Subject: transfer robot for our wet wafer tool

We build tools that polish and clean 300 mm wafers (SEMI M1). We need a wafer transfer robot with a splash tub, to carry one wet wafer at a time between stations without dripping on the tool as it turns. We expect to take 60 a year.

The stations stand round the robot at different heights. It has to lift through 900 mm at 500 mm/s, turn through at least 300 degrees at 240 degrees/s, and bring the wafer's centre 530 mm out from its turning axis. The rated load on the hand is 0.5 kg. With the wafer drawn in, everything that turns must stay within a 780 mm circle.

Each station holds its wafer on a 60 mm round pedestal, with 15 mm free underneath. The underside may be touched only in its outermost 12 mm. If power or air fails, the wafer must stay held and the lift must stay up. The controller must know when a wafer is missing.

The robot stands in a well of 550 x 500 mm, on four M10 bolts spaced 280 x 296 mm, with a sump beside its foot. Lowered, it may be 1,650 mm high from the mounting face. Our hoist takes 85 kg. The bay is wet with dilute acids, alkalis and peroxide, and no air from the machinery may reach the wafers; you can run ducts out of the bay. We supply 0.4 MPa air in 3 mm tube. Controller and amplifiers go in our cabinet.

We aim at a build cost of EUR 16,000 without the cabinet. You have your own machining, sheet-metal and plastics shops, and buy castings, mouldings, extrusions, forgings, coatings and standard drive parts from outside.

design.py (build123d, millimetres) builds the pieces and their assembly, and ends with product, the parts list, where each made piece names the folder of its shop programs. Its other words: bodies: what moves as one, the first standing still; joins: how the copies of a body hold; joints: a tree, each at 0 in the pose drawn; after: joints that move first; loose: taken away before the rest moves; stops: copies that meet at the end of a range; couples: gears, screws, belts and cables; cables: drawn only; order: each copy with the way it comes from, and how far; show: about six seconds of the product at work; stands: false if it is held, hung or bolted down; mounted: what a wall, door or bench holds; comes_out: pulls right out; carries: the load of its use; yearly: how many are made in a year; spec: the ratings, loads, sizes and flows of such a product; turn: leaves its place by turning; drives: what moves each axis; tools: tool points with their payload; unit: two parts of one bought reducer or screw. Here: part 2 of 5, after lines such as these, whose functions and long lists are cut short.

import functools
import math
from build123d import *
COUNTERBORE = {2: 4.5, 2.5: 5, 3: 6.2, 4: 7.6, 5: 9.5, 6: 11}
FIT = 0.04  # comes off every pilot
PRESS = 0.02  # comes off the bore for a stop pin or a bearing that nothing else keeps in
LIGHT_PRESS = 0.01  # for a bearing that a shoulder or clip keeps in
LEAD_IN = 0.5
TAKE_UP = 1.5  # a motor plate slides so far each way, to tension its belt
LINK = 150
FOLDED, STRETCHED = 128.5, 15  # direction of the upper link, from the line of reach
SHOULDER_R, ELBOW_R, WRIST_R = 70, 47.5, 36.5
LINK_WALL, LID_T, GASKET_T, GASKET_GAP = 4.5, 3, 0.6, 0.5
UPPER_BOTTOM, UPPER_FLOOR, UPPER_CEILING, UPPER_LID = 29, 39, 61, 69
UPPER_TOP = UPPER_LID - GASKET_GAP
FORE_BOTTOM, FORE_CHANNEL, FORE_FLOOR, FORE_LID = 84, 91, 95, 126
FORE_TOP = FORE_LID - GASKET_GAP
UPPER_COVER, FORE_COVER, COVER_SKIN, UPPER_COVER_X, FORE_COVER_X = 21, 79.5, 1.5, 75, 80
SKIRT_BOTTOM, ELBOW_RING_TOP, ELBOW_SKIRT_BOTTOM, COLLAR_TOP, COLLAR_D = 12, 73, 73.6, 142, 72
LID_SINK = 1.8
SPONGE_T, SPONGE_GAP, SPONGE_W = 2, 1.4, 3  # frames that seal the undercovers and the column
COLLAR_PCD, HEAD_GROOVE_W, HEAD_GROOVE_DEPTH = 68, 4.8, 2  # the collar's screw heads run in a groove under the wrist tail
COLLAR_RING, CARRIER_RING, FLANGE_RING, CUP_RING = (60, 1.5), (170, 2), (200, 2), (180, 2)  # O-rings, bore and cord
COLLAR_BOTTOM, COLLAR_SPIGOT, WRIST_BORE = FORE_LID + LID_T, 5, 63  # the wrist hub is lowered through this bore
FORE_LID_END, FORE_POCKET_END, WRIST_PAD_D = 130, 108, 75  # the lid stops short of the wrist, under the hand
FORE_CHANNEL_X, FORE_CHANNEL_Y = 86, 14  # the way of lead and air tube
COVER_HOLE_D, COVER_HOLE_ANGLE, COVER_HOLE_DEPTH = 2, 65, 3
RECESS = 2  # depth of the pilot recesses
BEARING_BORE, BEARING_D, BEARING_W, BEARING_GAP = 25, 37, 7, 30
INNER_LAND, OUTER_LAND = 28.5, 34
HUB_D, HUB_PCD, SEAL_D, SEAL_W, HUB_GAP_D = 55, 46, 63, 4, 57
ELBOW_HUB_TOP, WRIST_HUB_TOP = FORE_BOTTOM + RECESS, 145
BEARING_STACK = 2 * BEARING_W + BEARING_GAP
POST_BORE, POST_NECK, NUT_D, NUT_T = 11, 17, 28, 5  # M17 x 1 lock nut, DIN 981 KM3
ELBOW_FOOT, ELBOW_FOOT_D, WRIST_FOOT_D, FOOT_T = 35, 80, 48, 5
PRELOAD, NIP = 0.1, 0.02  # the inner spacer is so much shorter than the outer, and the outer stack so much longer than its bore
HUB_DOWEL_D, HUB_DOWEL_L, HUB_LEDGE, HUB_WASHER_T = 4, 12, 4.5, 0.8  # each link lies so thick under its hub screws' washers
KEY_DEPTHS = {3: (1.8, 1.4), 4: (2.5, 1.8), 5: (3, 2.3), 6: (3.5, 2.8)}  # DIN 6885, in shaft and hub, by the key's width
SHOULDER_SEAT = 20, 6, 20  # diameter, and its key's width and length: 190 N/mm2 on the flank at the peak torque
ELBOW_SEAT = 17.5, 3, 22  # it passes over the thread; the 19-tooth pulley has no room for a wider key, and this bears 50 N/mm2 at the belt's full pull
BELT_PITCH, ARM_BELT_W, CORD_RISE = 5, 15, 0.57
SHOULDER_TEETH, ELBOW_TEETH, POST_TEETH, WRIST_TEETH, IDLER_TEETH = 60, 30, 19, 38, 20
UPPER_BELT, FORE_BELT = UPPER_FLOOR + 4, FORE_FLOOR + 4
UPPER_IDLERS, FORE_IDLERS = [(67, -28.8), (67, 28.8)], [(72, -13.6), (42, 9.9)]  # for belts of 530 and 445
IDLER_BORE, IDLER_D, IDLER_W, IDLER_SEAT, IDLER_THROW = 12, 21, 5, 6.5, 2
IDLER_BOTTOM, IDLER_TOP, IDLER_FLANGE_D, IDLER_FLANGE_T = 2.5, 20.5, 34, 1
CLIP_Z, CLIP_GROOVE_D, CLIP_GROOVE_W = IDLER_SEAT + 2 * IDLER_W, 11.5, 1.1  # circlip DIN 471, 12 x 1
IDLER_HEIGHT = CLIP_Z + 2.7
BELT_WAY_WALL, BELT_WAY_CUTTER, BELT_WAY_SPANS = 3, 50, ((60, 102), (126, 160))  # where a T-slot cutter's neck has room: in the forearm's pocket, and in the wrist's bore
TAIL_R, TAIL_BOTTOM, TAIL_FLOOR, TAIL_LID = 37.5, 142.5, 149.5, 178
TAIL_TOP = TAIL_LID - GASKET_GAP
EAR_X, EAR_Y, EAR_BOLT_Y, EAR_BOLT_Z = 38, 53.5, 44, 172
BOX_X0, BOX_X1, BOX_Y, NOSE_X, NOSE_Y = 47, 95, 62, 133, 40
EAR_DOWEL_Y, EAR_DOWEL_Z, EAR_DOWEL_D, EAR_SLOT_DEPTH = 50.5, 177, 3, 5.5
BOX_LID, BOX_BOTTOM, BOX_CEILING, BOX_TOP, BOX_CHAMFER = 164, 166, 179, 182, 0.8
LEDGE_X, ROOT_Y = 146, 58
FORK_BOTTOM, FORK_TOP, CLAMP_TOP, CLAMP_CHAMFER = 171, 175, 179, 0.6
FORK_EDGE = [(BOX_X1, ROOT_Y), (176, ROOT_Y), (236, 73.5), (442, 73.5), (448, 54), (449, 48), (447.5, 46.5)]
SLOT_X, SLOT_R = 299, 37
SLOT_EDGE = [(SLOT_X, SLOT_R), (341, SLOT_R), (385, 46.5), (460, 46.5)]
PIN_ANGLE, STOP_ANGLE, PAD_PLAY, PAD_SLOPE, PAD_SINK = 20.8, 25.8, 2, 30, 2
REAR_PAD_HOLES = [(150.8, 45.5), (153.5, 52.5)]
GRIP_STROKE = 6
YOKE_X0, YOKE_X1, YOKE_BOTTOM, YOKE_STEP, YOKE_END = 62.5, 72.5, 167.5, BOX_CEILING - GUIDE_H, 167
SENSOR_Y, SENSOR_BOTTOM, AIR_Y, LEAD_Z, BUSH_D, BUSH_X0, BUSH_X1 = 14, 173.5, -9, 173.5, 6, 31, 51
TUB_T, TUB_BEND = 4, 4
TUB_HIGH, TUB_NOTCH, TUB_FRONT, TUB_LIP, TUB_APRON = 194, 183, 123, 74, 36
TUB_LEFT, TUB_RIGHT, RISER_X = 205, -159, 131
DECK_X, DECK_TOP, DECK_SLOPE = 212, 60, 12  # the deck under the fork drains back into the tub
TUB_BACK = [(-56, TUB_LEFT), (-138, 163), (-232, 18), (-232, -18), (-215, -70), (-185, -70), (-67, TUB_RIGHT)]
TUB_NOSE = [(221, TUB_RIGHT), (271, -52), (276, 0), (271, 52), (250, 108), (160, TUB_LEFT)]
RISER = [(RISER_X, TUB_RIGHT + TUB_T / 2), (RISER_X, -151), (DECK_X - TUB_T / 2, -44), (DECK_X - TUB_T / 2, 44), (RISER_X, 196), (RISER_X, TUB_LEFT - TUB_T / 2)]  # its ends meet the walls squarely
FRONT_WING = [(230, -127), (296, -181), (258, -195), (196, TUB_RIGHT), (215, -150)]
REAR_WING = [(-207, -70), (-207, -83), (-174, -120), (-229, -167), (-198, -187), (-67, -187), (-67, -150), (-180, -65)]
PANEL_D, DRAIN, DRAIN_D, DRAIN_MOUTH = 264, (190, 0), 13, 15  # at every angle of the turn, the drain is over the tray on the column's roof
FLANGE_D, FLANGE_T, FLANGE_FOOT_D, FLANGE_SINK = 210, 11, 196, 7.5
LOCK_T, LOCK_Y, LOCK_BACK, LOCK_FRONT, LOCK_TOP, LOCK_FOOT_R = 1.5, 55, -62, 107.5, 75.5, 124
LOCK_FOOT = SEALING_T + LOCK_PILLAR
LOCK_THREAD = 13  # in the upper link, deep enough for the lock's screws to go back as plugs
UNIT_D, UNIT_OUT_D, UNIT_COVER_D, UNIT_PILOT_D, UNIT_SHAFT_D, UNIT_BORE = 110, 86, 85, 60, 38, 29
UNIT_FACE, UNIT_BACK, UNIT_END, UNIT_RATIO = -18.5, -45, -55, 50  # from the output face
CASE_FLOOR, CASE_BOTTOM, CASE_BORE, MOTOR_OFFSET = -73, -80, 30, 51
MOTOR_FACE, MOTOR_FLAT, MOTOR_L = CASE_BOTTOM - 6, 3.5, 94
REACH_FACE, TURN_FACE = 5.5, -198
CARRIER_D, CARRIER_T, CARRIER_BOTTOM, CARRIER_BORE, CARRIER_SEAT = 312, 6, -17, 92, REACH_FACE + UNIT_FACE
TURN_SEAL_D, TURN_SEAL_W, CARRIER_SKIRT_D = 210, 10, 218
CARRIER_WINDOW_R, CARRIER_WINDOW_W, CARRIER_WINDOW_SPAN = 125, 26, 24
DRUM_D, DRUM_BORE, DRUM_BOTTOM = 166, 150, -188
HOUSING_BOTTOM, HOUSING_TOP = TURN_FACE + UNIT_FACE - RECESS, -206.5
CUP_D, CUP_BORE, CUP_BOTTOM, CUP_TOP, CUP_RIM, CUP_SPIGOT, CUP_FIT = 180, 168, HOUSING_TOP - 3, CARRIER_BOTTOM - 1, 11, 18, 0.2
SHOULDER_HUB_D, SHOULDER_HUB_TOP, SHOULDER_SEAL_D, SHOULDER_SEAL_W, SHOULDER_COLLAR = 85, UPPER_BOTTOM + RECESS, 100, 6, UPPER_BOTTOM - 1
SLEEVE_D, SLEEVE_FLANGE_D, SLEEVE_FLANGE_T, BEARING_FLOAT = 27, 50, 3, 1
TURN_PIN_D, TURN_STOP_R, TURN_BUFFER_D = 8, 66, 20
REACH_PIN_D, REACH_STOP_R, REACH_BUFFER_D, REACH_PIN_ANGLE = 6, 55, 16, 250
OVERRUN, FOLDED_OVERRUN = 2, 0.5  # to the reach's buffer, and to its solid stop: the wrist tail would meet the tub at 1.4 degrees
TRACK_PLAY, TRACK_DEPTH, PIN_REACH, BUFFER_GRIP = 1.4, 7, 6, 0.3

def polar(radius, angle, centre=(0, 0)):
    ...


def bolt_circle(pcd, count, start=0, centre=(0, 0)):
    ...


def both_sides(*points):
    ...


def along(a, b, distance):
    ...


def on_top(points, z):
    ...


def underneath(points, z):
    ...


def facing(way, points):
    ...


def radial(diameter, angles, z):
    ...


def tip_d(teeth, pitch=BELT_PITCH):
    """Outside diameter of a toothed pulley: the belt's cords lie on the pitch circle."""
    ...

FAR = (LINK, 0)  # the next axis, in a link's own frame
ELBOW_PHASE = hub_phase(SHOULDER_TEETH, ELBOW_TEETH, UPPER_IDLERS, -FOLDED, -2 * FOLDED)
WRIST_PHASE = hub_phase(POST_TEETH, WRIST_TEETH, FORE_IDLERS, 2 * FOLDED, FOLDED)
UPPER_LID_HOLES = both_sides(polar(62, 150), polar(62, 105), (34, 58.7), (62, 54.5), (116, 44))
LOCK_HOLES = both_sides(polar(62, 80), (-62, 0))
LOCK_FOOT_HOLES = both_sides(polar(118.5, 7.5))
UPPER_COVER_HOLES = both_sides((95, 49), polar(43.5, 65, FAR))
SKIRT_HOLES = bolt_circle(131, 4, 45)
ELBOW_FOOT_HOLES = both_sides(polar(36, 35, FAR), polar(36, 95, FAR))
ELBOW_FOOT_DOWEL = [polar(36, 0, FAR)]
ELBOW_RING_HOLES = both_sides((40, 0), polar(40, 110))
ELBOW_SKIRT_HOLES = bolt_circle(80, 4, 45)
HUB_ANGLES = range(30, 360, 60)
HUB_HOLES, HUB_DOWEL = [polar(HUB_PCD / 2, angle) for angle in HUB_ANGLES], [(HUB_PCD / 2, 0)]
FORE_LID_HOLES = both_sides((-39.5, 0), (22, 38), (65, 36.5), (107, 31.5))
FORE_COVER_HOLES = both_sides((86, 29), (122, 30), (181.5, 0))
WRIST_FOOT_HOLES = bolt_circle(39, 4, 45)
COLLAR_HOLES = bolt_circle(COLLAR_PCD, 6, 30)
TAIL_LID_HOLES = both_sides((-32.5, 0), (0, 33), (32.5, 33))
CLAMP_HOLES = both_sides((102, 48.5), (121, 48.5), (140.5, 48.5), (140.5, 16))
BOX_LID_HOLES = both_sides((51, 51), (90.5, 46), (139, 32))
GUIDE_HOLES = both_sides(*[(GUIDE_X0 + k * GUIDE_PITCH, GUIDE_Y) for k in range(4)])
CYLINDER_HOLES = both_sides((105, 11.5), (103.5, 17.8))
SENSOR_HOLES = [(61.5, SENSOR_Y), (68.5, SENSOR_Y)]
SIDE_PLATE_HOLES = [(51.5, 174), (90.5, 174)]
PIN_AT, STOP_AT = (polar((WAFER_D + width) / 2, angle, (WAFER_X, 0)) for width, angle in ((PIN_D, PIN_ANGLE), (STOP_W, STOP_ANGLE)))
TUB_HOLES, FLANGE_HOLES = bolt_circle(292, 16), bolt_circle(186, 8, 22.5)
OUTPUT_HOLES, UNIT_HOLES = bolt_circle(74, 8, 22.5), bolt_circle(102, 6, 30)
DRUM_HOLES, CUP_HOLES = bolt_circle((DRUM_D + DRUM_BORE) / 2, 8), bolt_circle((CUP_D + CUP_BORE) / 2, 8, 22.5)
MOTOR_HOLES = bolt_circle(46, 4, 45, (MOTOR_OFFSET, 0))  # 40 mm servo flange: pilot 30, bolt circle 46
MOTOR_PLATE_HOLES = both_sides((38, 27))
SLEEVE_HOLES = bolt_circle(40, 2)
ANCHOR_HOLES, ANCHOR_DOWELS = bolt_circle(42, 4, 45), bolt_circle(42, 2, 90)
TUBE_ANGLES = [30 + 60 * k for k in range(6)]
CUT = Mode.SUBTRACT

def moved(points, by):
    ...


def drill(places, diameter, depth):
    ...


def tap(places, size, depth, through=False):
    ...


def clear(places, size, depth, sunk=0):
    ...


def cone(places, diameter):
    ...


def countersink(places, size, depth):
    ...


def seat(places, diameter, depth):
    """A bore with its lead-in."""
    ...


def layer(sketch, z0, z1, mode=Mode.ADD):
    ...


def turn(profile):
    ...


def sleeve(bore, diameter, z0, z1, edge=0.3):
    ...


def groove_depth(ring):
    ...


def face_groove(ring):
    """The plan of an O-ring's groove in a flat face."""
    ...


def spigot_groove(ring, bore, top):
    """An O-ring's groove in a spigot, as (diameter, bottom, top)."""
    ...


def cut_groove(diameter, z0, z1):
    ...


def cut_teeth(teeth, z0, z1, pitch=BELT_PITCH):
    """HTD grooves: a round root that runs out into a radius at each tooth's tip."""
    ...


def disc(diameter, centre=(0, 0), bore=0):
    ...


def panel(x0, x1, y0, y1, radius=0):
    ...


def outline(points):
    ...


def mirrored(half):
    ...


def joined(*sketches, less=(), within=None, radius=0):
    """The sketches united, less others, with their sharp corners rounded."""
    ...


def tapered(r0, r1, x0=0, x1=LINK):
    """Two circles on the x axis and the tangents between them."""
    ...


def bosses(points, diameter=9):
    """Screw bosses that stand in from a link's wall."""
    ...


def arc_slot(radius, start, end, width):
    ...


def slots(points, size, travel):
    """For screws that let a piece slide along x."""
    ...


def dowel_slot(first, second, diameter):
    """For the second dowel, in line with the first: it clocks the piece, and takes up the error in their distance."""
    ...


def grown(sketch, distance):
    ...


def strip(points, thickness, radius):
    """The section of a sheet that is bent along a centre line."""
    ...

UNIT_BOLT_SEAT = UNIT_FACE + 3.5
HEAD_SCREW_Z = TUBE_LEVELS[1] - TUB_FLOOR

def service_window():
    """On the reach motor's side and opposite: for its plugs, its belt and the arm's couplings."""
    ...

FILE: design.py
DRIVE_HOUSING = [(CARRIER_BORE, HOUSING_BOTTOM + RECESS), (UNIT_D, HOUSING_BOTTOM + RECESS), (UNIT_D, HOUSING_BOTTOM, LEAD_IN), (CUP_D, HOUSING_BOTTOM, LEAD_IN), (CUP_D, CUP_BOTTOM, 0.3),
                 (CUP_BORE - CUP_FIT, CUP_BOTTOM), (CUP_BORE - CUP_FIT, HOUSING_TOP, LEAD_IN), (CARRIER_BORE, HOUSING_TOP, LEAD_IN)]
TURN_BUFFER_AT = -TURN_STOP_R, 0


def turn_stop_track():
    """The pin meets one buffer from either side, 2.8 degrees beyond the range."""
    return joined(disc(2 * TURN_STOP_R + TURN_PIN_D + TRACK_PLAY, bore=2 * TURN_STOP_R - TURN_PIN_D - TRACK_PLAY), disc(TURN_BUFFER_D, TURN_BUFFER_AT))


def make_drive_housing():
    with BuildPart() as housing:
        turn(DRIVE_HOUSING)
        clear(on_top(UNIT_HOLES, HOUSING_TOP), 4, HOUSING_TOP - HOUSING_BOTTOM, sunk=HOUSING_TOP - TURN_FACE - UNIT_BOLT_SEAT)
        clear(on_top(CUP_HOLES, CUP_BOTTOM), 3, CUP_BOTTOM - HOUSING_BOTTOM)
        layer(turn_stop_track(), HOUSING_TOP - TRACK_DEPTH, HOUSING_TOP, CUT)
    return housing.part


def make_belt_case():
    """Hangs under a strain-wave unit, carries its motor and anchors the shoulder post. The belt is guided onto its pulley through the open nose, and plucked through the sides."""
    with BuildPart() as case:
        layer(joined(disc(UNIT_D + 2), panel(0, MOTOR_OFFSET + 21, -23, 23), radius=8.2), CASE_BOTTOM, UNIT_BACK)
        layer(joined(disc(UNIT_COVER_D), panel(0, UNIT_D, -19, 19), panel(10, 32, -UNIT_D, UNIT_D)), CASE_FLOOR, UNIT_BACK, CUT)
        layer(panel(MOTOR_OFFSET, UNIT_D, -UNIT_D, UNIT_D), CASE_FLOOR, UNIT_BACK, CUT)
        seat(underneath([(0, 0), (MOTOR_OFFSET, 0)], CASE_BOTTOM), CASE_BORE, CASE_FLOOR - CASE_BOTTOM)
        tap(on_top(UNIT_HOLES, UNIT_BACK), 4, 12)
        tap(underneath(MOTOR_PLATE_HOLES, CASE_BOTTOM), 4, 8)
        tap(underneath(ANCHOR_HOLES, CASE_BOTTOM), 4, CASE_FLOOR - CASE_BOTTOM, through=True)
        drill(underneath(ANCHOR_DOWELS, CASE_BOTTOM), 4, CASE_FLOOR - CASE_BOTTOM)
    return case.part


def make_motor_plate():
    plan = joined(panel(MOTOR_OFFSET - 22, MOTOR_OFFSET + 20, -20, 20), panel(MOTOR_OFFSET - 22, 46, -32, 32), radius=3.2)
    with BuildPart() as plate:
        layer(joined(plan, less=[slots(MOTOR_PLATE_HOLES, 4, TAKE_UP)]), MOTOR_FACE, CASE_BOTTOM)
        seat(underneath([(MOTOR_OFFSET, 0)], MOTOR_FACE), CASE_BORE, CASE_BOTTOM - MOTOR_FACE)
        tap(underneath(MOTOR_HOLES, MOTOR_FACE), 4, CASE_BOTTOM - MOTOR_FACE, through=True)
    return plate.part


DRUM_FLOOR_BOTTOM, DRUM_FLOOR_TOP = TURN_FACE - RECESS, DRUM_BOTTOM + RECESS
DRUM_FLOOR = [(SLEEVE_D, TURN_FACE, LEAD_IN), (UNIT_OUT_D, TURN_FACE), (UNIT_OUT_D, DRUM_FLOOR_BOTTOM, LEAD_IN), (DRUM_D, DRUM_FLOOR_BOTTOM, LEAD_IN), (DRUM_D, DRUM_BOTTOM, 0.3),
              (DRUM_BORE - FIT, DRUM_BOTTOM), (DRUM_BORE - FIT, DRUM_FLOOR_TOP, LEAD_IN), (SLEEVE_D, DRUM_FLOOR_TOP, LEAD_IN)]


def make_drum_floor():
    with BuildPart() as floor:
        turn(DRUM_FLOOR)
        clear(on_top(OUTPUT_HOLES + DRUM_HOLES, DRUM_FLOOR_TOP), 4, DRUM_FLOOR_TOP - DRUM_FLOOR_BOTTOM)
        tap(on_top(SLEEVE_HOLES, DRUM_FLOOR_TOP), 3, 7)
        drill(on_top([(TURN_STOP_R, 0)], DRUM_FLOOR_TOP), TURN_PIN_D - PRESS, DRUM_FLOOR_TOP - DRUM_FLOOR_BOTTOM)
    return floor.part


DRUM = sleeve(DRUM_BORE, DRUM_D, DRUM_BOTTOM, CARRIER_BOTTOM, LEAD_IN)


MASTERING_HOLE = radial(DRUM_D, TUBE_ANGLES[:1], HEAD_SCREW_Z)  # a 3 mm pin, screwed in for one of the tube's head screws, finds the turn's zero here


def make_drum():
    with BuildPart() as drum:
        turn(DRUM)
        extrude(Plane.YZ * service_window(), DRUM_D, both=True, mode=CUT)
        drill(MASTERING_HOLE, 3, 6)
        tap(on_top(DRUM_HOLES, CARRIER_BOTTOM) + underneath(DRUM_HOLES, DRUM_BOTTOM), 4, 10)
    return drum.part


SLEEVE_END, SLEEVE_TOP = TURN_FACE + CASE_BOTTOM - 2, DRUM_FLOOR_TOP + SLEEVE_FLANGE_T
CABLE_SLEEVE = [(21, SLEEVE_END, 1), (SLEEVE_D - 1, SLEEVE_END, LEAD_IN), (SLEEVE_D - 1, TURN_FACE - 1), (SLEEVE_D - 0.1, TURN_FACE), (SLEEVE_D - 0.1, DRUM_FLOOR_TOP),
                (SLEEVE_FLANGE_D, DRUM_FLOOR_TOP), (SLEEVE_FLANGE_D, SLEEVE_TOP, LEAD_IN), (21, SLEEVE_TOP, 2)]


def make_cable_sleeve():
    """Keeps the leads off the turn reducer's spinning input shaft."""
    with BuildPart() as guard:
        turn(CABLE_SLEEVE)
        clear(on_top(SLEEVE_HOLES, SLEEVE_TOP), 3, SLEEVE_FLANGE_T)
    return guard.part


def carrier_windows():
    """Nothing stands between carrier and floor: it runs out through these, outside the turn seal."""
    return joined(*[arc_slot(CARRIER_WINDOW_R, angle - CARRIER_WINDOW_SPAN / 2, angle + CARRIER_WINDOW_SPAN / 2, CARRIER_WINDOW_W) for angle in range(45, 360, 45)])


def make_tub_carrier():
    top, skirt = -TUB_T, CARRIER_BOTTOM - TURN_SEAL_W
    with BuildPart() as carrier:
        layer(joined(disc(CARRIER_D), less=[carrier_windows()]), top - CARRIER_T, top)
        layer(joined(disc(CARRIER_SKIRT_D), panel(0, LOCK_FOOT_R + 3, -23, 23), radius=10.2), CARRIER_BOTTOM, top)  # with a pad for the lock's pillars
        layer(disc(CARRIER_SKIRT_D), skirt, CARRIER_BOTTOM)
        seat(underneath([(0, 0)], skirt), TURN_SEAL_D, TURN_SEAL_W)
        turn([(DRUM_BORE - 10, CARRIER_BOTTOM), (DRUM_BORE - 10, CARRIER_BOTTOM - RECESS), (DRUM_BORE - FIT, CARRIER_BOTTOM - RECESS, LEAD_IN), (DRUM_BORE - FIT, CARRIER_BOTTOM)])
        seat(underneath([(0, 0)], CARRIER_BOTTOM), UNIT_D, CARRIER_SEAT - CARRIER_BOTTOM)
        seat(on_top([(0, 0)], top), CARRIER_BORE, top - CARRIER_SEAT)
        layer(face_groove(CARRIER_RING), top - groove_depth(CARRIER_RING), top, CUT)
        clear(on_top(UNIT_HOLES, top), 4, top - CARRIER_SEAT, sunk=top - REACH_FACE - UNIT_BOLT_SEAT)
        clear(on_top(DRUM_HOLES, top), 4, top - CARRIER_BOTTOM, sunk=4.5)
        tap(on_top(FLANGE_HOLES, top), 5, 9)
        tap(on_top(TUB_HOLES, top), 4, CARRIER_T, through=True)
        tap(on_top(LOCK_FOOT_HOLES, top), 4, 8.5)
    return carrier.part


def post_neck(bearing_top, nut_seat, pulley_seat=None):
    """From the top bearing up: the pulley's seat and the lock nut's thread."""
    shoulder, run_out, top = bearing_top - 0.5, nut_seat - 2.5, nut_seat + NUT_T + 0.5
    seat = [(pulley_seat[0] - FIT, shoulder), (pulley_seat[0] - FIT, run_out - 1), (POST_NECK, run_out)] if pulley_seat else [(POST_NECK, shoulder)]
    return [(BEARING_BORE, shoulder, LEAD_IN), *seat, (POST_NECK, top, 0.8), (POST_BORE, top, 1)]


def keyseat(shaft, width, length, z=0):
    with BuildSketch(Plane.YZ.offset(shaft / 2 - KEY_DEPTHS[width][0])) as slot:
        with Locations((0, z)):
            SlotOverall(length, width, rotation=90)
    return slot.sketch


def keyway_to(shaft, width):
    return shaft / 2 + KEY_DEPTHS[width][1]


def cut_keyway(shaft, width, z0, z1):
    layer(panel(0, keyway_to(shaft, width), -width / 2, width / 2), z0, z1, CUT)


UPPER_TEETH_TOP, ELBOW_NUT = UPPER_BELT + ARM_BELT_W + 1, FORE_BELT + ARM_BELT_W + 1
SHOULDER_NUT, WRIST_NUT = UPPER_TEETH_TOP - 4, WRIST_HUB_TOP - PRELOAD
SHOULDER_KEY, ELBOW_KEY = ((top + nut) / 2 - 2 for top, nut in ((SHOULDER_HUB_TOP, SHOULDER_NUT), (ELBOW_HUB_TOP, ELBOW_NUT)))
ANCHOR = REACH_FACE + CASE_BOTTOM
SHOULDER_POST = [(POST_BORE, ANCHOR - FOOT_T, 2), (50, ANCHOR - FOOT_T, LEAD_IN), (50, ANCHOR, 0.3), (CASE_BORE - FIT, ANCHOR), (CASE_BORE - FIT, ANCHOR + 6, LEAD_IN), (28, ANCHOR + 6),
                 (28, SHOULDER_HUB_TOP - BEARING_W, 0.3), (BEARING_BORE, SHOULDER_HUB_TOP - BEARING_W), *post_neck(SHOULDER_HUB_TOP, SHOULDER_NUT, SHOULDER_SEAT)]


def make_shoulder_post():
    with BuildPart() as post:
        turn(SHOULDER_POST)
        clear(on_top(ANCHOR_HOLES, ANCHOR), 4, FOOT_T)
        drill(on_top(ANCHOR_DOWELS, ANCHOR), 4, FOOT_T)
        extrude(keyseat(*SHOULDER_SEAT, SHOULDER_KEY), SHOULDER_SEAT[1], mode=CUT)
    return post.part


SHOULDER_RIM, PULLEY_TOP, NUT_WELL = tip_d(SHOULDER_TEETH), UPPER_TEETH_TOP + 1.5, 38
SHOULDER_PULLEY = [(SHOULDER_SEAT[0], SHOULDER_HUB_TOP, LEAD_IN), (INNER_LAND, SHOULDER_HUB_TOP, 0.3), (INNER_LAND, SHOULDER_HUB_TOP + 1), (BEARING_D - 1, SHOULDER_HUB_TOP + 1, 0.3), (BEARING_D - 1, UPPER_BELT - 1),
                   (SHOULDER_RIM, UPPER_BELT - 1, LEAD_IN), (SHOULDER_RIM, UPPER_TEETH_TOP), (SHOULDER_RIM + 5, UPPER_TEETH_TOP, 0.3), (SHOULDER_RIM + 5, PULLEY_TOP, 0.3),
                   (NUT_WELL, PULLEY_TOP, 0.3), (NUT_WELL, SHOULDER_NUT), (SHOULDER_SEAT[0], SHOULDER_NUT, LEAD_IN)]


def pulley_windows():
    return bosses(bolt_circle(60, 6, 30), 16)


def make_shoulder_pulley():
    """Its flange is on top, so that it can be lowered into the belt."""
    with BuildPart() as pulley:
        turn(SHOULDER_PULLEY)
        cut_teeth(SHOULDER_TEETH, UPPER_BELT - 1, UPPER_TEETH_TOP)
        cut_keyway(*SHOULDER_SEAT[:2], SHOULDER_HUB_TOP, SHOULDER_NUT)
        layer(pulley_windows(), UPPER_FLOOR, PULLEY_TOP, CUT)
    return pulley.part


FLOAT_FLOOR = SHOULDER_HUB_TOP - BEARING_W - BEARING_FLOAT  # the reducer locates the link; this bearing only steadies the post
SHOULDER_HUB = [(OUTER_LAND, REACH_FACE - 2.5, LEAD_IN), (UNIT_PILOT_D - FIT, REACH_FACE - 2.5, LEAD_IN), (UNIT_PILOT_D - FIT, REACH_FACE), (SHOULDER_HUB_D - FIT, REACH_FACE, 1),
                (SHOULDER_HUB_D - FIT, SHOULDER_HUB_TOP, LEAD_IN), (BEARING_D, SHOULDER_HUB_TOP, LEAD_IN), (BEARING_D, FLOAT_FLOOR), (OUTER_LAND, FLOAT_FLOOR)]


def make_shoulder_hub():
    with BuildPart() as hub:
        turn(SHOULDER_HUB)
        clear(on_top(OUTPUT_HOLES, SHOULDER_HUB_TOP), 4, SHOULDER_HUB_TOP - REACH_FACE)
    return hub.part


# ---- Flange and tub
FLANGE = [(87, -TUB_T - 4, 0.3), (CARRIER_BORE - FIT, -TUB_T - 4, LEAD_IN), (CARRIER_BORE - FIT, -TUB_T), (FLANGE_FOOT_D, -TUB_T, LEAD_IN), (FLANGE_FOOT_D, 0), (FLANGE_D, 0, 0.3), (FLANGE_D, FLANGE_T, 3),
          (120, FLANGE_T), (120, SHOULDER_COLLAR, LEAD_IN), (SHOULDER_SEAL_D, SHOULDER_COLLAR, LEAD_IN), (SHOULDER_SEAL_D, SHOULDER_COLLAR - SHOULDER_SEAL_W), (87, SHOULDER_COLLAR - SHOULDER_SEAL_W)]


REACH_PIN_AT, REACH_PIN_L = polar(REACH_STOP_R, REACH_PIN_ANGLE), 20
REACH_PIN_FOOT = UPPER_BOTTOM + PIN_REACH - REACH_PIN_L


def make_flange():
    """Its foot stands on the carrier, and its brim seals on top of the tub's floor."""
    with BuildPart() as flange:
        turn(FLANGE)
        layer(face_groove(FLANGE_RING), 0, groove_depth(FLANGE_RING), CUT)
        clear(on_top(FLANGE_HOLES, FLANGE_T), 5, FLANGE_T + TUB_T, sunk=FLANGE_SINK)
        drill(on_top([REACH_PIN_AT], SHOULDER_COLLAR), REACH_PIN_D - PRESS, SHOULDER_COLLAR - REACH_PIN_FOOT + 0.5)
    return flange.part


def make_floor_panel():
    """Welded into the floor from below, and dressed flush: only the seam's line is left on top."""
    with BuildPart() as ring:
        layer(disc(PANEL_D - 0.1, bore=FLANGE_FOOT_D + 0.6), -TUB_T, 0)
        clear(on_top(LOCK_FOOT_HOLES, 0), 4, TUB_T)
    return ring.part


EAR_END, WALL_END = along(TUB_NOSE[-1], TUB_NOSE[-2], 54), (208, TUB_RIGHT)
WALL_LEFT, WALL_RIGHT = (RISER_X + TUB_T / 2, TUB_LEFT), (RISER_X + TUB_T / 2, TUB_RIGHT)
NOTCH = along(TUB_NOSE[1], TUB_NOSE[0], 16), along(TUB_NOSE[4], TUB_NOSE[5], 5)
BACK_NOTCH = along(TUB_BACK[2], TUB_BACK[1], 18), along(TUB_BACK[3], TUB_BACK[4], 6)
# Each wall is one bent strip, given as stretches: (centre line, bottom, top)
TUB_WALL = [([EAR_END, TUB_NOSE[-1], WALL_LEFT], TUB_APRON, TUB_HIGH), ([WALL_LEFT, *TUB_BACK[:2], BACK_NOTCH[0]], -TUB_T, TUB_HIGH), ([BACK_NOTCH[0], *TUB_BACK[2:4], BACK_NOTCH[1]], -TUB_T, TUB_NOTCH),
            ([BACK_NOTCH[1], *TUB_BACK[4:], WALL_RIGHT], -TUB_T, TUB_HIGH), ([WALL_RIGHT, WALL_END], TUB_APRON, TUB_HIGH)]
TUB_FRONT_WALL = [([WALL_END, TUB_NOSE[0], NOTCH[0]], TUB_APRON, TUB_FRONT), ([NOTCH[0], *TUB_NOSE[1:5], NOTCH[1]], TUB_APRON, TUB_LIP), ([NOTCH[1], EAR_END], TUB_APRON, TUB_FRONT)]
RISER_TOPS = [DECK_TOP + (x + TUB_T / 2 - DECK_X) * math.tan(math.radians(DECK_SLOPE)) for x, _ in RISER]


def bent_wall(stretches):
    with BuildPart() as wall:
        for line, bottom, top in stretches:
            layer(strip(line, TUB_T, TUB_BEND), bottom, top)
    return wall.part


def make_tub_wall():
    return bent_wall(TUB_WALL)


def make_tub_front():
    return bent_wall(TUB_FRONT_WALL)


def make_tub_riser():
    """Its top edge follows the deck."""
    edge = [(y, z) for (_, y), z in zip(RISER, RISER_TOPS)]
    with BuildPart() as riser:
        layer(strip(RISER, TUB_T, TUB_BEND), 0, TUB_LIP)
        extrude(Plane.YZ * outline([*edge, (edge[-1][0], TUB_HIGH), (edge[0][0], TUB_HIGH)]), 2 * DECK_X, dir=(1, 0, 0), mode=CUT)
    return riser.part


def beside(points, distance):
    """The area inside a closed bent wall, out to a distance from its centre line."""
    with BuildSketch() as plan:
        Polygon(*points, align=None)
        fillet(plan.vertices(), TUB_BEND + TUB_T / 2)
        offset(amount=distance)
    return plan.sketch


BEHIND_RISER = [(RISER_X, -250), *RISER[1:-1], (RISER_X, 250), (-300, 250), (-300, -250)]


def make_tub_floor():
    with BuildPart() as floor:
        layer(joined(beside(TUB_BACK + TUB_NOSE, -TUB_T / 2), less=[disc(PANEL_D), disc(DRAIN_D, DRAIN)], within=beside(BEHIND_RISER, TUB_T / 2)), -TUB_T, 0)
        cone(on_top([DRAIN], 0), DRAIN_MOUTH)
        clear(on_top(TUB_HOLES, 0), 4, TUB_T)
    return floor.part


def on_deck(points, depth=0):
    """Points of the plan, as they lie on the sloping sheet at a depth under its top."""
    slope = math.radians(DECK_SLOPE)
    return [((x - DECK_X - depth * math.sin(slope)) / math.cos(slope), y) for x, y in points]


def make_tub_deck():
    """Built flat. Its square edges leave a vee for the weld."""
    edge = TUB_T / 2 + 0.05
    with BuildPart() as deck:
        layer(joined(beside(on_deck(TUB_BACK + TUB_NOSE, TUB_T), -edge), less=[beside(on_deck(BEHIND_RISER), edge)]), -TUB_T, 0)
    return deck.part


def wing(corners):
    with BuildPart() as plate:
        layer(joined(joined(outline(corners), radius=3), less=[beside(TUB_BACK + TUB_NOSE, TUB_T / 2)]), TUB_FRONT - TUB_T, TUB_FRONT)
    return plate.part

def make_front_wing():
    return wing(FRONT_WING)


def make_rear_wing():
    return wing(REAR_WING)


LOCK_LINE = [(LOCK_BACK, LOCK_TOP - LOCK_T / 2), (LOCK_FRONT - LOCK_T / 2, LOCK_TOP - LOCK_T / 2), (LOCK_FRONT - LOCK_T / 2, LOCK_FOOT + LOCK_T / 2), (LOCK_FOOT_R, LOCK_FOOT + LOCK_T / 2)]
LOCK_TOP_HOLES = [polar(math.hypot(x, y), FOLDED + math.degrees(math.atan2(y, x))) for x, y in LOCK_HOLES]


def make_shipping_lock():
    """Ties the upper link to the tub's carrier for transport, and to set the reach's zero. Before work it is unscrewed, lifted and taken out under the fork.
    Its five screws then go back into their holes, where the three in the link seal on their washers."""
    with BuildPart() as lock:
        extrude(Plane.XZ * strip(LOCK_LINE, LOCK_T, LOCK_T), LOCK_Y, both=True)
        layer(joined(panel(LOCK_FRONT, 140, -60, 60), less=[disc(2 * LOCK_FOOT_R)]), LOCK_FOOT, LOCK_FOOT + LOCK_T, CUT)
        clear(on_top(LOCK_TOP_HOLES, LOCK_TOP), 3, LOCK_T)
        clear(on_top(LOCK_FOOT_HOLES, LOCK_FOOT + LOCK_T), 4, LOCK_T)
    return lock.part


# ---- Upper link
UPPER_IDLER_HOLES, FORE_IDLER_HOLES = (moved(idlers, (IDLER_THROW, 0)) for idlers in (UPPER_IDLERS, FORE_IDLERS))


def upper_pocket():
    inside = tapered(SHOULDER_R - LINK_WALL, ELBOW_R - LINK_WALL)
    return joined(inside, less=[panel(94, 200, -70, 70), bosses([p for p in UPPER_LID_HOLES + LOCK_HOLES if p[0] < 94])], radius=6.2)


def belt_tunnel():
    return joined(tapered(47, 30, 70), less=[panel(0, 82, -50, 50)], radius=6.5)


def subtended(length, radius):
    return math.degrees(length / radius)


REACH_BUFFER_ANGLE = REACH_PIN_ANGLE - STRETCHED + OVERRUN + subtended((REACH_PIN_D + REACH_BUFFER_D) / 2, REACH_STOP_R)
REACH_BUFFER_AT = polar(REACH_STOP_R, REACH_BUFFER_ANGLE)


def reach_stop_track():
    """The pin meets a buffer at the stretched end, and the link itself at the folded end, where the tub leaves no room for one."""
    folded_end = REACH_PIN_ANGLE - FOLDED - FOLDED_OVERRUN + subtended(TRACK_PLAY / 2, REACH_STOP_R)
    return joined(arc_slot(REACH_STOP_R, folded_end, REACH_BUFFER_ANGLE, REACH_PIN_D + TRACK_PLAY), disc(REACH_BUFFER_D, REACH_BUFFER_AT))


def upper_lid_plan():
    return joined(tapered(SHOULDER_R, ELBOW_R), less=[disc(2 * ELBOW_R + 3, FAR), panel(126, 200, -70, 70)], radius=3)


def make_upper_link():
    with BuildPart() as link:
        layer(tapered(SHOULDER_R, ELBOW_R), UPPER_BOTTOM, UPPER_TOP)
        layer(upper_pocket(), UPPER_FLOOR, UPPER_TOP, CUT)
        layer(belt_tunnel(), UPPER_BOTTOM, UPPER_CEILING, CUT)
        # shoulder
        seat(underneath([(0, 0)], UPPER_BOTTOM), SHOULDER_HUB_D, RECESS)
        drill(on_top([(0, 0)], UPPER_FLOOR), BEARING_D + 1, UPPER_FLOOR - UPPER_BOTTOM)
        clear(on_top(OUTPUT_HOLES, UPPER_FLOOR), 4, UPPER_FLOOR - UPPER_BOTTOM, sunk=4.5)
        layer(reach_stop_track(), UPPER_BOTTOM, UPPER_BOTTOM + TRACK_DEPTH, CUT)
        tap(on_top(UPPER_IDLER_HOLES, UPPER_FLOOR), 4, 7)
        # elbow
        seat(underneath([FAR], UPPER_BOTTOM), ELBOW_FOOT_D, ELBOW_FOOT + FOOT_T - UPPER_BOTTOM)
        tap(underneath(ELBOW_FOOT_HOLES, ELBOW_FOOT + FOOT_T), 4, 9)
        drill(underneath(ELBOW_FOOT_DOWEL, ELBOW_FOOT + FOOT_T), 3, 7)
        seat(on_top([FAR], UPPER_TOP), SEAL_D, SEAL_W)
        drill(on_top([FAR], UPPER_TOP), HUB_GAP_D, UPPER_TOP - UPPER_CEILING)
        tap(on_top(UPPER_LID_HOLES + moved(ELBOW_RING_HOLES, FAR), UPPER_TOP), 3, 8)
        tap(on_top(LOCK_HOLES, UPPER_TOP), 3, LOCK_THREAD)
        tap(underneath(UPPER_COVER_HOLES + SKIRT_HOLES, UPPER_BOTTOM), 3, 6)
    return link.part


def make_upper_lid():
    with BuildPart() as lid:
        layer(upper_lid_plan(), 0, LID_T)
        clear(on_top(UPPER_LID_HOLES, LID_T), 3, LID_T, sunk=LID_SINK)
        clear(on_top(LOCK_HOLES, LID_T), 3, LID_T)
    return lid.part


def gasket(plan, opening, holes):
    with BuildPart() as seal:
        layer(joined(plan, less=[opening]), 0, GASKET_T)
        clear(on_top(holes, GASKET_T), 3, GASKET_T)
    return seal.part


def make_upper_gasket():
    return gasket(upper_lid_plan(), upper_pocket(), UPPER_LID_HOLES + LOCK_HOLES)


def upper_cable_way():
    return panel(80, LINK + 26, -28, 28, 12)


def upper_opening(less=0):
    return joined(belt_tunnel(), upper_cable_way(), disc(ELBOW_FOOT_D - less, FAR))


def sponge_frame(opening, window, holes):
    with BuildPart() as frame:
        layer(joined(grown(opening, SPONGE_W - 0.2), less=[window, bosses(holes, 3.8)]), 0, SPONGE_T)
    return frame.part


def make_upper_sponge():
    return sponge_frame(upper_opening(), upper_opening(2), UPPER_COVER_HOLES)


def make_upper_cover():
    with BuildPart() as cover:
        layer(joined(tapered(SHOULDER_R, ELBOW_R), less=[panel(-80, UPPER_COVER_X, -80, 80)], radius=3), UPPER_COVER, UPPER_BOTTOM)
        layer(upper_cable_way(), UPPER_COVER + COVER_SKIN, UPPER_BOTTOM, CUT)
        layer(grown(upper_opening(), SPONGE_W), UPPER_BOTTOM - SPONGE_GAP, UPPER_BOTTOM, CUT)
        clear(on_top(UPPER_COVER_HOLES, UPPER_BOTTOM), 3, UPPER_BOTTOM - UPPER_COVER)
    return cover.part


SHOULDER_SKIRT = sleeve(122, 2 * SHOULDER_R, SKIRT_BOTTOM, UPPER_BOTTOM)


def make_shoulder_skirt():
    with BuildPart() as skirt:
        turn(SHOULDER_SKIRT)
        clear(underneath(SKIRT_HOLES, SKIRT_BOTTOM), 3, UPPER_BOTTOM - SKIRT_BOTTOM, sunk=6)
    return skirt.part


ELBOW_RING = [(HUB_GAP_D, UPPER_TOP, 0.3), (2 * ELBOW_R, UPPER_TOP, 0.3), (2 * ELBOW_R, ELBOW_RING_TOP, 0.3), (64, ELBOW_RING_TOP), (64, FORE_BOTTOM - 3, LEAD_IN), (HUB_GAP_D, FORE_BOTTOM - 3, 0.3)]


def make_elbow_ring():
    """Its collar rises into the elbow skirt as a labyrinth."""
    with BuildPart() as ring:
        turn(ELBOW_RING)
        countersink(on_top(ELBOW_RING_HOLES, ELBOW_RING_TOP), 3, ELBOW_RING_TOP - UPPER_TOP)
    return ring.part


# ---- Elbow and wrist bearings
def post_foot(diameter, bottom, first_bearing):
    top = bottom + FOOT_T
    return [(POST_BORE, bottom, 4), (diameter - FIT, bottom, LEAD_IN), (diameter - FIT, top, LEAD_IN), (INNER_LAND - FIT, top), (INNER_LAND - FIT, first_bearing, 0.3), (BEARING_BORE, first_bearing)]


ELBOW_POST = post_foot(ELBOW_FOOT_D, ELBOW_FOOT, ELBOW_HUB_TOP - BEARING_STACK) + post_neck(ELBOW_HUB_TOP, ELBOW_NUT, ELBOW_SEAT)
WRIST_POST = post_foot(WRIST_FOOT_D, FORE_CHANNEL - FOOT_T, WRIST_HUB_TOP - BEARING_STACK) + post_neck(WRIST_HUB_TOP - 1, WRIST_NUT)


def make_elbow_post():
    with BuildPart() as post:
        turn(ELBOW_POST)
        clear(underneath(moved(ELBOW_FOOT_HOLES, (-LINK, 0)), ELBOW_FOOT), 4, FOOT_T)
        drill(underneath(moved(ELBOW_FOOT_DOWEL, (-LINK, 0)), ELBOW_FOOT), 3, FOOT_T)
        extrude(keyseat(*ELBOW_SEAT, ELBOW_KEY), ELBOW_SEAT[1], mode=CUT)
    return post.part


def make_wrist_post():
    with BuildPart() as post:
        turn(WRIST_POST)
        tap(on_top(WRIST_FOOT_HOLES, FORE_CHANNEL), 4, FOOT_T, through=True)
    return post.part


def hub_bore(top, bottom):
    floor = top - BEARING_STACK + NIP
    return [(HUB_D - FIT, top, 1), (BEARING_D, top, LEAD_IN), (BEARING_D, floor), (OUTER_LAND, floor), (OUTER_LAND, bottom)]


ELBOW_HUB_BOTTOM, WRIST_HUB_BOTTOM, HUB_LEAD = UPPER_BELT - 2.2, FORE_BELT - 1, 1
HUB_DOWEL_DEPTH = HUB_DOWEL_L - HUB_LEDGE
ELBOW_HUB = [(tip_d(ELBOW_TEETH), ELBOW_HUB_BOTTOM, HUB_LEAD), (tip_d(ELBOW_TEETH), UPPER_TEETH_TOP), (HUB_D - FIT, UPPER_TEETH_TOP, LEAD_IN), *hub_bore(ELBOW_HUB_TOP, ELBOW_HUB_BOTTOM)]
WRIST_HUB = [(tip_d(WRIST_TEETH), WRIST_HUB_BOTTOM, HUB_LEAD), (tip_d(WRIST_TEETH), ELBOW_NUT), (HUB_D - FIT, ELBOW_NUT), *hub_bore(WRIST_HUB_TOP, WRIST_HUB_BOTTOM)]


def hub_dowel(phase):
    return [polar(HUB_PCD / 2, -phase)]


def hub_slot():
    """The hub centres the link, so its dowel stands in a slot that points at the axis"""
    return dowel_slot((0, 0), HUB_DOWEL[0], HUB_DOWEL_D)


def toothed_hub(profile, teeth, bottom, teeth_top, top, phase):
    """Its toothed end is lowered into the belt. A dowel clocks the link on it, and six screws on washers clamp the link on bare seats."""
    with BuildPart() as hub:
        turn(profile)
        cut_teeth(teeth, bottom, teeth_top)
        tap(on_top([polar(HUB_PCD / 2, angle - phase) for angle in HUB_ANGLES], top), 4, 10)
        drill(on_top(hub_dowel(phase), top), HUB_DOWEL_D, HUB_DOWEL_DEPTH + 1)
    return hub.part


def make_elbow_hub():
    return toothed_hub(ELBOW_HUB, ELBOW_TEETH, ELBOW_HUB_BOTTOM, UPPER_TEETH_TOP, ELBOW_HUB_TOP, ELBOW_PHASE)


def make_wrist_hub():
    return toothed_hub(WRIST_HUB, WRIST_TEETH, WRIST_HUB_BOTTOM, ELBOW_NUT, WRIST_HUB_TOP, WRIST_PHASE)


# Both spacers are ground to their pair of bearings. The link clamps the outer rings; the lock nut draws the inner ones together, through their play, to a light preload.
INNER_SPACER = sleeve(BEARING_BORE + 0.1, INNER_LAND, 0, BEARING_GAP - PRELOAD)
OUTER_SPACER = sleeve(OUTER_LAND, BEARING_D - 0.1, 0, BEARING_GAP)


def make_inner_spacer():
    with BuildPart() as spacer:
        turn(INNER_SPACER)
    return spacer.part


def make_outer_spacer():
    with BuildPart() as spacer:
        turn(OUTER_SPACER)
    return spacer.part


POST_RIM, POST_PULLEY_FOOT = tip_d(POST_TEETH), ELBOW_HUB_TOP - PRELOAD
POST_PULLEY = [(ELBOW_SEAT[0], POST_PULLEY_FOOT, LEAD_IN), (INNER_LAND, POST_PULLEY_FOOT, 0.3), (INNER_LAND, FORE_BELT - 2.5), (POST_RIM + 5, FORE_BELT - 2.5, 0.3), (POST_RIM + 5, FORE_BELT - 1, 0.3),
               (POST_RIM, FORE_BELT - 1), (POST_RIM, ELBOW_NUT, 0.3), (ELBOW_SEAT[0], ELBOW_NUT, LEAD_IN)]


def make_post_pulley():
    """Its sleeve bears on the top bearing, and a flange lies under the belt."""
    with BuildPart() as pulley:
        turn(POST_PULLEY)
        cut_teeth(POST_TEETH, FORE_BELT - 1, ELBOW_NUT)
        cut_keyway(*ELBOW_SEAT[:2], POST_PULLEY_FOOT, ELBOW_NUT)
    return pulley.part


IDLER_RIM, IDLER_GUIDE = tip_d(IDLER_TEETH), IDLER_BOTTOM + IDLER_FLANGE_T
IDLER_PULLEY_BORE = [(IDLER_D - 2, IDLER_TOP, 0.3), (IDLER_D - 2, CLIP_Z), (IDLER_D - LIGHT_PRESS, CLIP_Z), (IDLER_D - LIGHT_PRESS, IDLER_BOTTOM, LEAD_IN)]
IDLER_PULLEY = [(IDLER_FLANGE_D, IDLER_BOTTOM, 0.3), (IDLER_FLANGE_D, IDLER_GUIDE), (IDLER_RIM, IDLER_GUIDE), (IDLER_RIM, IDLER_TOP, LEAD_IN), *IDLER_PULLEY_BORE]


def make_idler_pulley():
    """Its flange guides the edge of the belt that the fixed pulley leaves free: below in the upper link, on top in the forearm. The lip in its bore takes that thrust to the bearings."""
    with BuildPart() as pulley:
        turn(IDLER_PULLEY)
        cut_teeth(IDLER_TEETH, IDLER_GUIDE, IDLER_TOP)
    return pulley.part


ECCENTRIC = [(0, 0), (24, 0, 0.3), (24, IDLER_BOTTOM - 0.5, 0.3), (14.5, IDLER_BOTTOM - 0.5), (14.5, IDLER_SEAT), (IDLER_BORE + LIGHT_PRESS, IDLER_SEAT), (IDLER_BORE + LIGHT_PRESS, IDLER_HEIGHT, 0.3), (0, IDLER_HEIGHT)]
CLIP_GROOVE = CLIP_GROOVE_D, CLIP_Z, CLIP_Z + CLIP_GROOVE_W


def make_eccentric():
    """Turned about its screw by a pin spanner, it moves an idler across its strand. Its wide foot takes the belt's pull, and a circlip keeps the bearings on it."""
    with BuildPart() as bush:
        turn(ECCENTRIC)
        cut_groove(*CLIP_GROOVE)
        clear(on_top([(IDLER_THROW, 0)], IDLER_HEIGHT), 4, IDLER_HEIGHT)
        drill(on_top([(-3.5, 0)], IDLER_HEIGHT), 2, 4)
    return bush.part


# ---- Forearm
HUB_SCREW_SEAT = ELBOW_HUB_TOP + HUB_LEDGE


def fore_pocket():
    return joined(tapered(ELBOW_R - LINK_WALL, WRIST_R - LINK_WALL), less=[bosses(FORE_LID_HOLES), panel(FORE_POCKET_END, 200, -50, 50)], radius=6.2)


def belt_way_core():
    """Where the centre of the belt way's cutter runs."""
    inset = BELT_WAY_WALL + BELT_WAY_CUTTER / 2
    return [joined(tapered(ELBOW_R - inset, WRIST_R - inset), within=panel(*span, -50, 50)) for span in BELT_WAY_SPANS]


def fore_channel():
    return joined(panel(FORE_CHANNEL_X, LINK, -FORE_CHANNEL_Y, FORE_CHANNEL_Y), disc(WRIST_FOOT_D + 1, FAR), radius=6.5)


def wrist_pad():
    """The forearm's end stands flush with the lid, and carries the collar."""
    return joined(disc(WRIST_PAD_D, FAR), panel(FORE_LID_END + 0.5, 200, -50, 50), radius=2.2)


def fore_lid_plan():
    return joined(tapered(ELBOW_R, WRIST_R), less=[grown(wrist_pad(), 0.5)], radius=1)


def make_forearm():
    floor = FORE_FLOOR - FORE_BOTTOM
    with BuildPart() as link:
        layer(tapered(ELBOW_R, WRIST_R), FORE_BOTTOM, FORE_TOP)
        layer(joined(wrist_pad(), within=tapered(ELBOW_R, WRIST_R)), FORE_TOP, COLLAR_BOTTOM)
        layer(fore_pocket(), FORE_FLOOR, FORE_TOP, CUT)
        layer(joined(*[grown(core, BELT_WAY_CUTTER / 2) for core in belt_way_core()]), FORE_FLOOR, ELBOW_NUT, CUT)  # under the lid's bosses and the wrist pad
        layer(fore_channel(), FORE_BOTTOM, FORE_CHANNEL, CUT)
        layer(panel(FORE_CHANNEL_X, FORE_POCKET_END - 2, -FORE_CHANNEL_Y, FORE_CHANNEL_Y, 6.5), FORE_CHANNEL, FORE_FLOOR, CUT)
        # elbow
        seat(underneath([(0, 0)], FORE_BOTTOM), HUB_D, RECESS)
        drill(on_top([(0, 0)], FORE_FLOOR), OUTER_LAND, floor)
        clear(on_top(HUB_HOLES, FORE_FLOOR), 4, floor)
        drill(on_top(HUB_HOLES, FORE_FLOOR), COUNTERBORE[5], FORE_FLOOR - HUB_SCREW_SEAT)
        layer(hub_slot(), ELBOW_HUB_TOP, FORE_FLOOR, CUT)
        tap(on_top(FORE_IDLER_HOLES, FORE_FLOOR), 4, 7)
        # wrist
        seat(on_top([FAR], COLLAR_BOTTOM), WRIST_BORE, COLLAR_BOTTOM - FORE_FLOOR)
        seat(underneath([FAR], FORE_CHANNEL), INNER_LAND, FORE_FLOOR - FORE_CHANNEL)
        countersink(on_top(moved(WRIST_FOOT_HOLES, FAR), FORE_FLOOR), 4, FORE_FLOOR - FORE_CHANNEL)
        tap(on_top(moved(COLLAR_HOLES, FAR), COLLAR_BOTTOM), 2, 6)
        tap(on_top(FORE_LID_HOLES, FORE_TOP), 3, 7.5)
        tap(underneath(FORE_COVER_HOLES + ELBOW_SKIRT_HOLES, FORE_BOTTOM), 3, 7)
    return link.part


def make_forearm_lid():
    """With the arm stretched, it comes off by its own seven screws and opens both idlers and the elbow's screws. Hand and collar stay on."""
    with BuildPart() as lid:
        layer(fore_lid_plan(), 0, LID_T)
        clear(on_top(FORE_LID_HOLES, LID_T), 3, LID_T, sunk=LID_SINK)
    return lid.part


def make_forearm_gasket():
    return gasket(fore_lid_plan(), fore_pocket(), FORE_LID_HOLES)


def make_forearm_sponge():
    return sponge_frame(fore_channel(), grown(fore_channel(), -1), FORE_COVER_HOLES)


COVER_HOLE = Pos(*FAR) * radial(2 * WRIST_R - 1, [COVER_HOLE_ANGLE], (FORE_COVER + FORE_BOTTOM) / 2)[0]


def make_forearm_cover():
    with BuildPart() as cover:
        layer(joined(tapered(ELBOW_R - 0.5, WRIST_R - 0.5), less=[panel(-60, FORE_COVER_X, -60, 60)], radius=2), FORE_COVER, FORE_BOTTOM)
        layer(fore_channel(), FORE_COVER + COVER_SKIN, FORE_BOTTOM, CUT)  # cable way
        layer(grown(fore_channel(), SPONGE_W), FORE_BOTTOM - SPONGE_GAP, FORE_BOTTOM, CUT)
        countersink(underneath(FORE_COVER_HOLES, FORE_COVER), 3, FORE_BOTTOM - FORE_COVER)
        drill([COVER_HOLE], COVER_HOLE_D, COVER_HOLE_DEPTH)
    return cover.part


ELBOW_SKIRT = sleeve(66, 2 * ELBOW_R, ELBOW_SKIRT_BOTTOM, FORE_BOTTOM)


def make_elbow_skirt():
    with BuildPart() as skirt:
        turn(ELBOW_SKIRT)
        clear(underneath(ELBOW_SKIRT_HOLES, ELBOW_SKIRT_BOTTOM), 3, FORE_BOTTOM - ELBOW_SKIRT_BOTTOM, sunk=3.4)
    return skirt.part


COLLAR_FOOT = COLLAR_BOTTOM - COLLAR_SPIGOT
WRIST_COLLAR = [(HUB_GAP_D, COLLAR_FOOT, 0.3), (WRIST_BORE - FIT, COLLAR_FOOT, LEAD_IN), (WRIST_BORE - FIT, COLLAR_BOTTOM), (COLLAR_D, COLLAR_BOTTOM, 0.3), (COLLAR_D, COLLAR_TOP, 0.3),
                (SEAL_D, COLLAR_TOP, LEAD_IN), (SEAL_D, COLLAR_TOP - SEAL_W), (HUB_GAP_D, COLLAR_TOP - SEAL_W)]
COLLAR_GROOVE = spigot_groove(COLLAR_RING, WRIST_BORE, COLLAR_BOTTOM - 1.2)


def make_wrist_collar():
    """Carries the wrist's seal. Its spigot centres it in the forearm."""
    with BuildPart() as collar:
        turn(WRIST_COLLAR)
        cut_groove(*COLLAR_GROOVE)
        clear(on_top(COLLAR_HOLES, COLLAR_TOP), 2, COLLAR_TOP - COLLAR_BOTTOM)
    return collar.part


# ---- Hand
LEAD_HOLES = [(AIR_Y, LEAD_Z), (SENSOR_Y, LEAD_Z)]
EAR_DOWELS = [(BOX_X0, side * EAR_DOWEL_Y, EAR_DOWEL_Z) for side in (1, -1)]


def tail_plan():
    return joined(disc(2 * TAIL_R), panel(0, EAR_X - 0.3, -TAIL_R, TAIL_R))


def tail_pocket():
    return joined(disc(58), panel(0, 32, -28, 28), radius=6.2)


def head_groove():
    return disc(COLLAR_PCD + HEAD_GROOVE_W, bore=COLLAR_PCD - HEAD_GROOVE_W)


def ear_slot():
    """Lies on its floor."""
    return Plane.YZ.offset(BOX_X0 - EAR_SLOT_DEPTH) * dowel_slot(*[(y, z) for _, y, z in EAR_DOWELS], EAR_DOWEL_D)


def make_wrist_tail():
    with BuildPart() as tail:
        layer(disc(2 * TAIL_R), TAIL_BOTTOM, BOX_LID)
        with BuildSketch(Plane.XY.offset(BOX_LID)) as plan:
            Circle(TAIL_R)
            Polygon(*mirrored([(0, TAIL_R), (EAR_X, TAIL_R), (EAR_X, EAR_Y), (BOX_X0, EAR_Y)])[::-1], align=None)
            fillet([v for v in plan.vertices() if abs(v.X - EAR_X) + abs(abs(v.Y) - TAIL_R) < 0.01], 2.1)
        extrude(amount=TAIL_TOP - BOX_LID)
        layer(panel(EAR_X, BOX_X0, -EAR_Y, EAR_Y), TAIL_TOP, TAIL_LID + LID_T)
        # inside
        layer(tail_pocket(), BOX_LID + 4, TAIL_TOP, CUT)
        layer(disc(56), TAIL_FLOOR, TAIL_TOP, CUT)
        seat(underneath([(0, 0)], TAIL_BOTTOM), HUB_D, WRIST_HUB_TOP - TAIL_BOTTOM)
        drill(on_top([(0, 0)], TAIL_FLOOR), OUTER_LAND, TAIL_FLOOR - TAIL_BOTTOM)
        clear(on_top(HUB_HOLES, TAIL_FLOOR), 4, HUB_LEDGE)
        layer(hub_slot(), WRIST_HUB_TOP, TAIL_FLOOR, CUT)
        layer(head_groove(), TAIL_BOTTOM, TAIL_BOTTOM + HEAD_GROOVE_DEPTH, CUT)
        drill(facing((1, 0, 0), EAR_DOWELS[:1]), EAR_DOWEL_D, 6)
        extrude(ear_slot(), EAR_SLOT_DEPTH, dir=(1, 0, 0), mode=CUT)
        tap(on_top(TAIL_LID_HOLES, TAIL_TOP), 3, 8)
        clear(facing((1, 0, 0), [(BOX_X0, side * EAR_BOLT_Y, EAR_BOLT_Z) for side in (1, -1)]), 5, BOX_X0 - EAR_X)
        drill(facing((1, 0, 0), [(BOX_X0, y, z) for y, z in LEAD_HOLES]), BUSH_D, BOX_X0 - BUSH_X0)
    return tail.part


def make_tail_lid():
    with BuildPart() as lid:
        layer(tail_plan(), 0, LID_T)
        clear(on_top(TAIL_LID_HOLES, LID_T), 3, LID_T, sunk=LID_SINK)
    return lid.part


def make_tail_gasket():
    return gasket(tail_plan(), tail_pocket(), TAIL_LID_HOLES)


def box_plan(gap=0):
    """The box and its rounded nose, or the room that they need."""
    x1, nose_x, nose_y = BOX_X1 + gap, NOSE_X + gap, NOSE_Y + gap
    with BuildSketch() as plan:
        Polygon(*mirrored([(BOX_X0, BOX_Y), (x1, BOX_Y), (x1, nose_y), (nose_x, nose_y)]), align=None)
        fillet(plan.vertices().group_by(Axis.X)[-1], 25 + gap)
        fillet([v for v in plan.vertices() if abs(v.X - x1) + abs(abs(v.Y) - nose_y) < 0.01], 12 - gap)
    return plan.sketch


def box_footprint():
    return joined(panel(BOX_X0, BOX_X1, -BOX_Y, BOX_Y), panel(BOX_X0, LEDGE_X, -ROOT_Y, ROOT_Y, 3))


NOTCH_X0, NOTCH_TOP = YOKE_X0 - GRIP_STROKE, FORK_TOP + 0.5


def make_wrist_box():
    cavity = [(50, 37.5), (55, 37.5), (55, 58), (86, 58), (86, 35), (120, 35)]
    with BuildPart() as box:
        layer(box_footprint(), BOX_BOTTOM, FORK_BOTTOM)
        layer(box_plan(), FORK_BOTTOM, BOX_TOP)
        chamfer(box.edges().group_by(Axis.Z)[-1], BOX_CHAMFER)
        layer(joined(outline(mirrored(cavity)), radius=2.2), BOX_BOTTOM, BOX_CEILING, CUT)
        layer(panel(NOTCH_X0, YOKE_X1, -BOX_Y, BOX_Y), BOX_BOTTOM, NOTCH_TOP, CUT)  # the ends of these notches stop the yoke
        tap(on_top(GUIDE_HOLES + SENSOR_HOLES, BOX_TOP), 2, BOX_TOP - BOX_CEILING, through=True)
        tap(on_top(CYLINDER_HOLES, BOX_TOP), 2.5, BOX_TOP - BOX_CEILING, through=True)
        tap(on_top(CLAMP_HOLES, FORK_BOTTOM), 3, FORK_BOTTOM - BOX_BOTTOM, through=True)
        tap(underneath(BOX_LID_HOLES[:4], BOX_BOTTOM), 2.5, 5)
        tap(underneath(BOX_LID_HOLES[4:], BOX_BOTTOM), 2.5, FORK_BOTTOM - BOX_BOTTOM, through=True)
        for side in (1, -1):
            tap(facing((-1, 0, 0), [(BOX_X0, side * EAR_BOLT_Y, EAR_BOLT_Z)]), 5, 8, through=True)
            tap(facing((0, side, 0), [(x, side * BOX_Y, z) for x, z in SIDE_PLATE_HOLES]), 2.5, 5)
        drill(facing((-1, 0, 0), [(BOX_X0, y, z) for y, z in LEAD_HOLES]), BUSH_D, BUSH_X1 - BOX_X0)
        drill(facing((-1, 0, 0), EAR_DOWELS), EAR_DOWEL_D, 6)
    return box.part


def make_box_lid():
    with BuildPart() as lid:
        layer(box_footprint(), BOX_LID, BOX_BOTTOM)
        countersink(underneath(BOX_LID_HOLES, BOX_LID), 2.5, BOX_BOTTOM - BOX_LID)
    return lid.part


def clamp_outline():
    return outline(mirrored([(BOX_X0, ROOT_Y), (LEDGE_X - 3, ROOT_Y), (LEDGE_X, ROOT_Y - 3)]))


def make_clamp_plate():
    with BuildPart() as plate:
        layer(clamp_outline(), FORK_TOP, CLAMP_TOP)
        chamfer(plate.edges().group_by(Axis.Z)[-1], CLAMP_CHAMFER)
        layer(box_plan(0.5), FORK_TOP, CLAMP_TOP, CUT)
        clear(on_top(CLAMP_HOLES, CLAMP_TOP), 3, CLAMP_TOP - FORK_TOP, sunk=2.4)
    return plate.part


PAD_HOLES = both_sides(PIN_AT, STOP_AT, *REAR_PAD_HOLES)


def make_fork():
    with BuildPart() as fork:
        layer(joined(outline(mirrored(FORK_EDGE)), less=[outline(mirrored(SLOT_EDGE)), disc(2 * SLOT_R, (SLOT_X, 0)), box_plan(0.1)]), FORK_BOTTOM, FORK_TOP)
        clear(underneath(CLAMP_HOLES, FORK_BOTTOM), 3, FORK_TOP - FORK_BOTTOM)
        clear(underneath(PAD_HOLES, FORK_BOTTOM), 2, FORK_TOP - FORK_BOTTOM, sunk=PAD_SINK)
    return fork.part
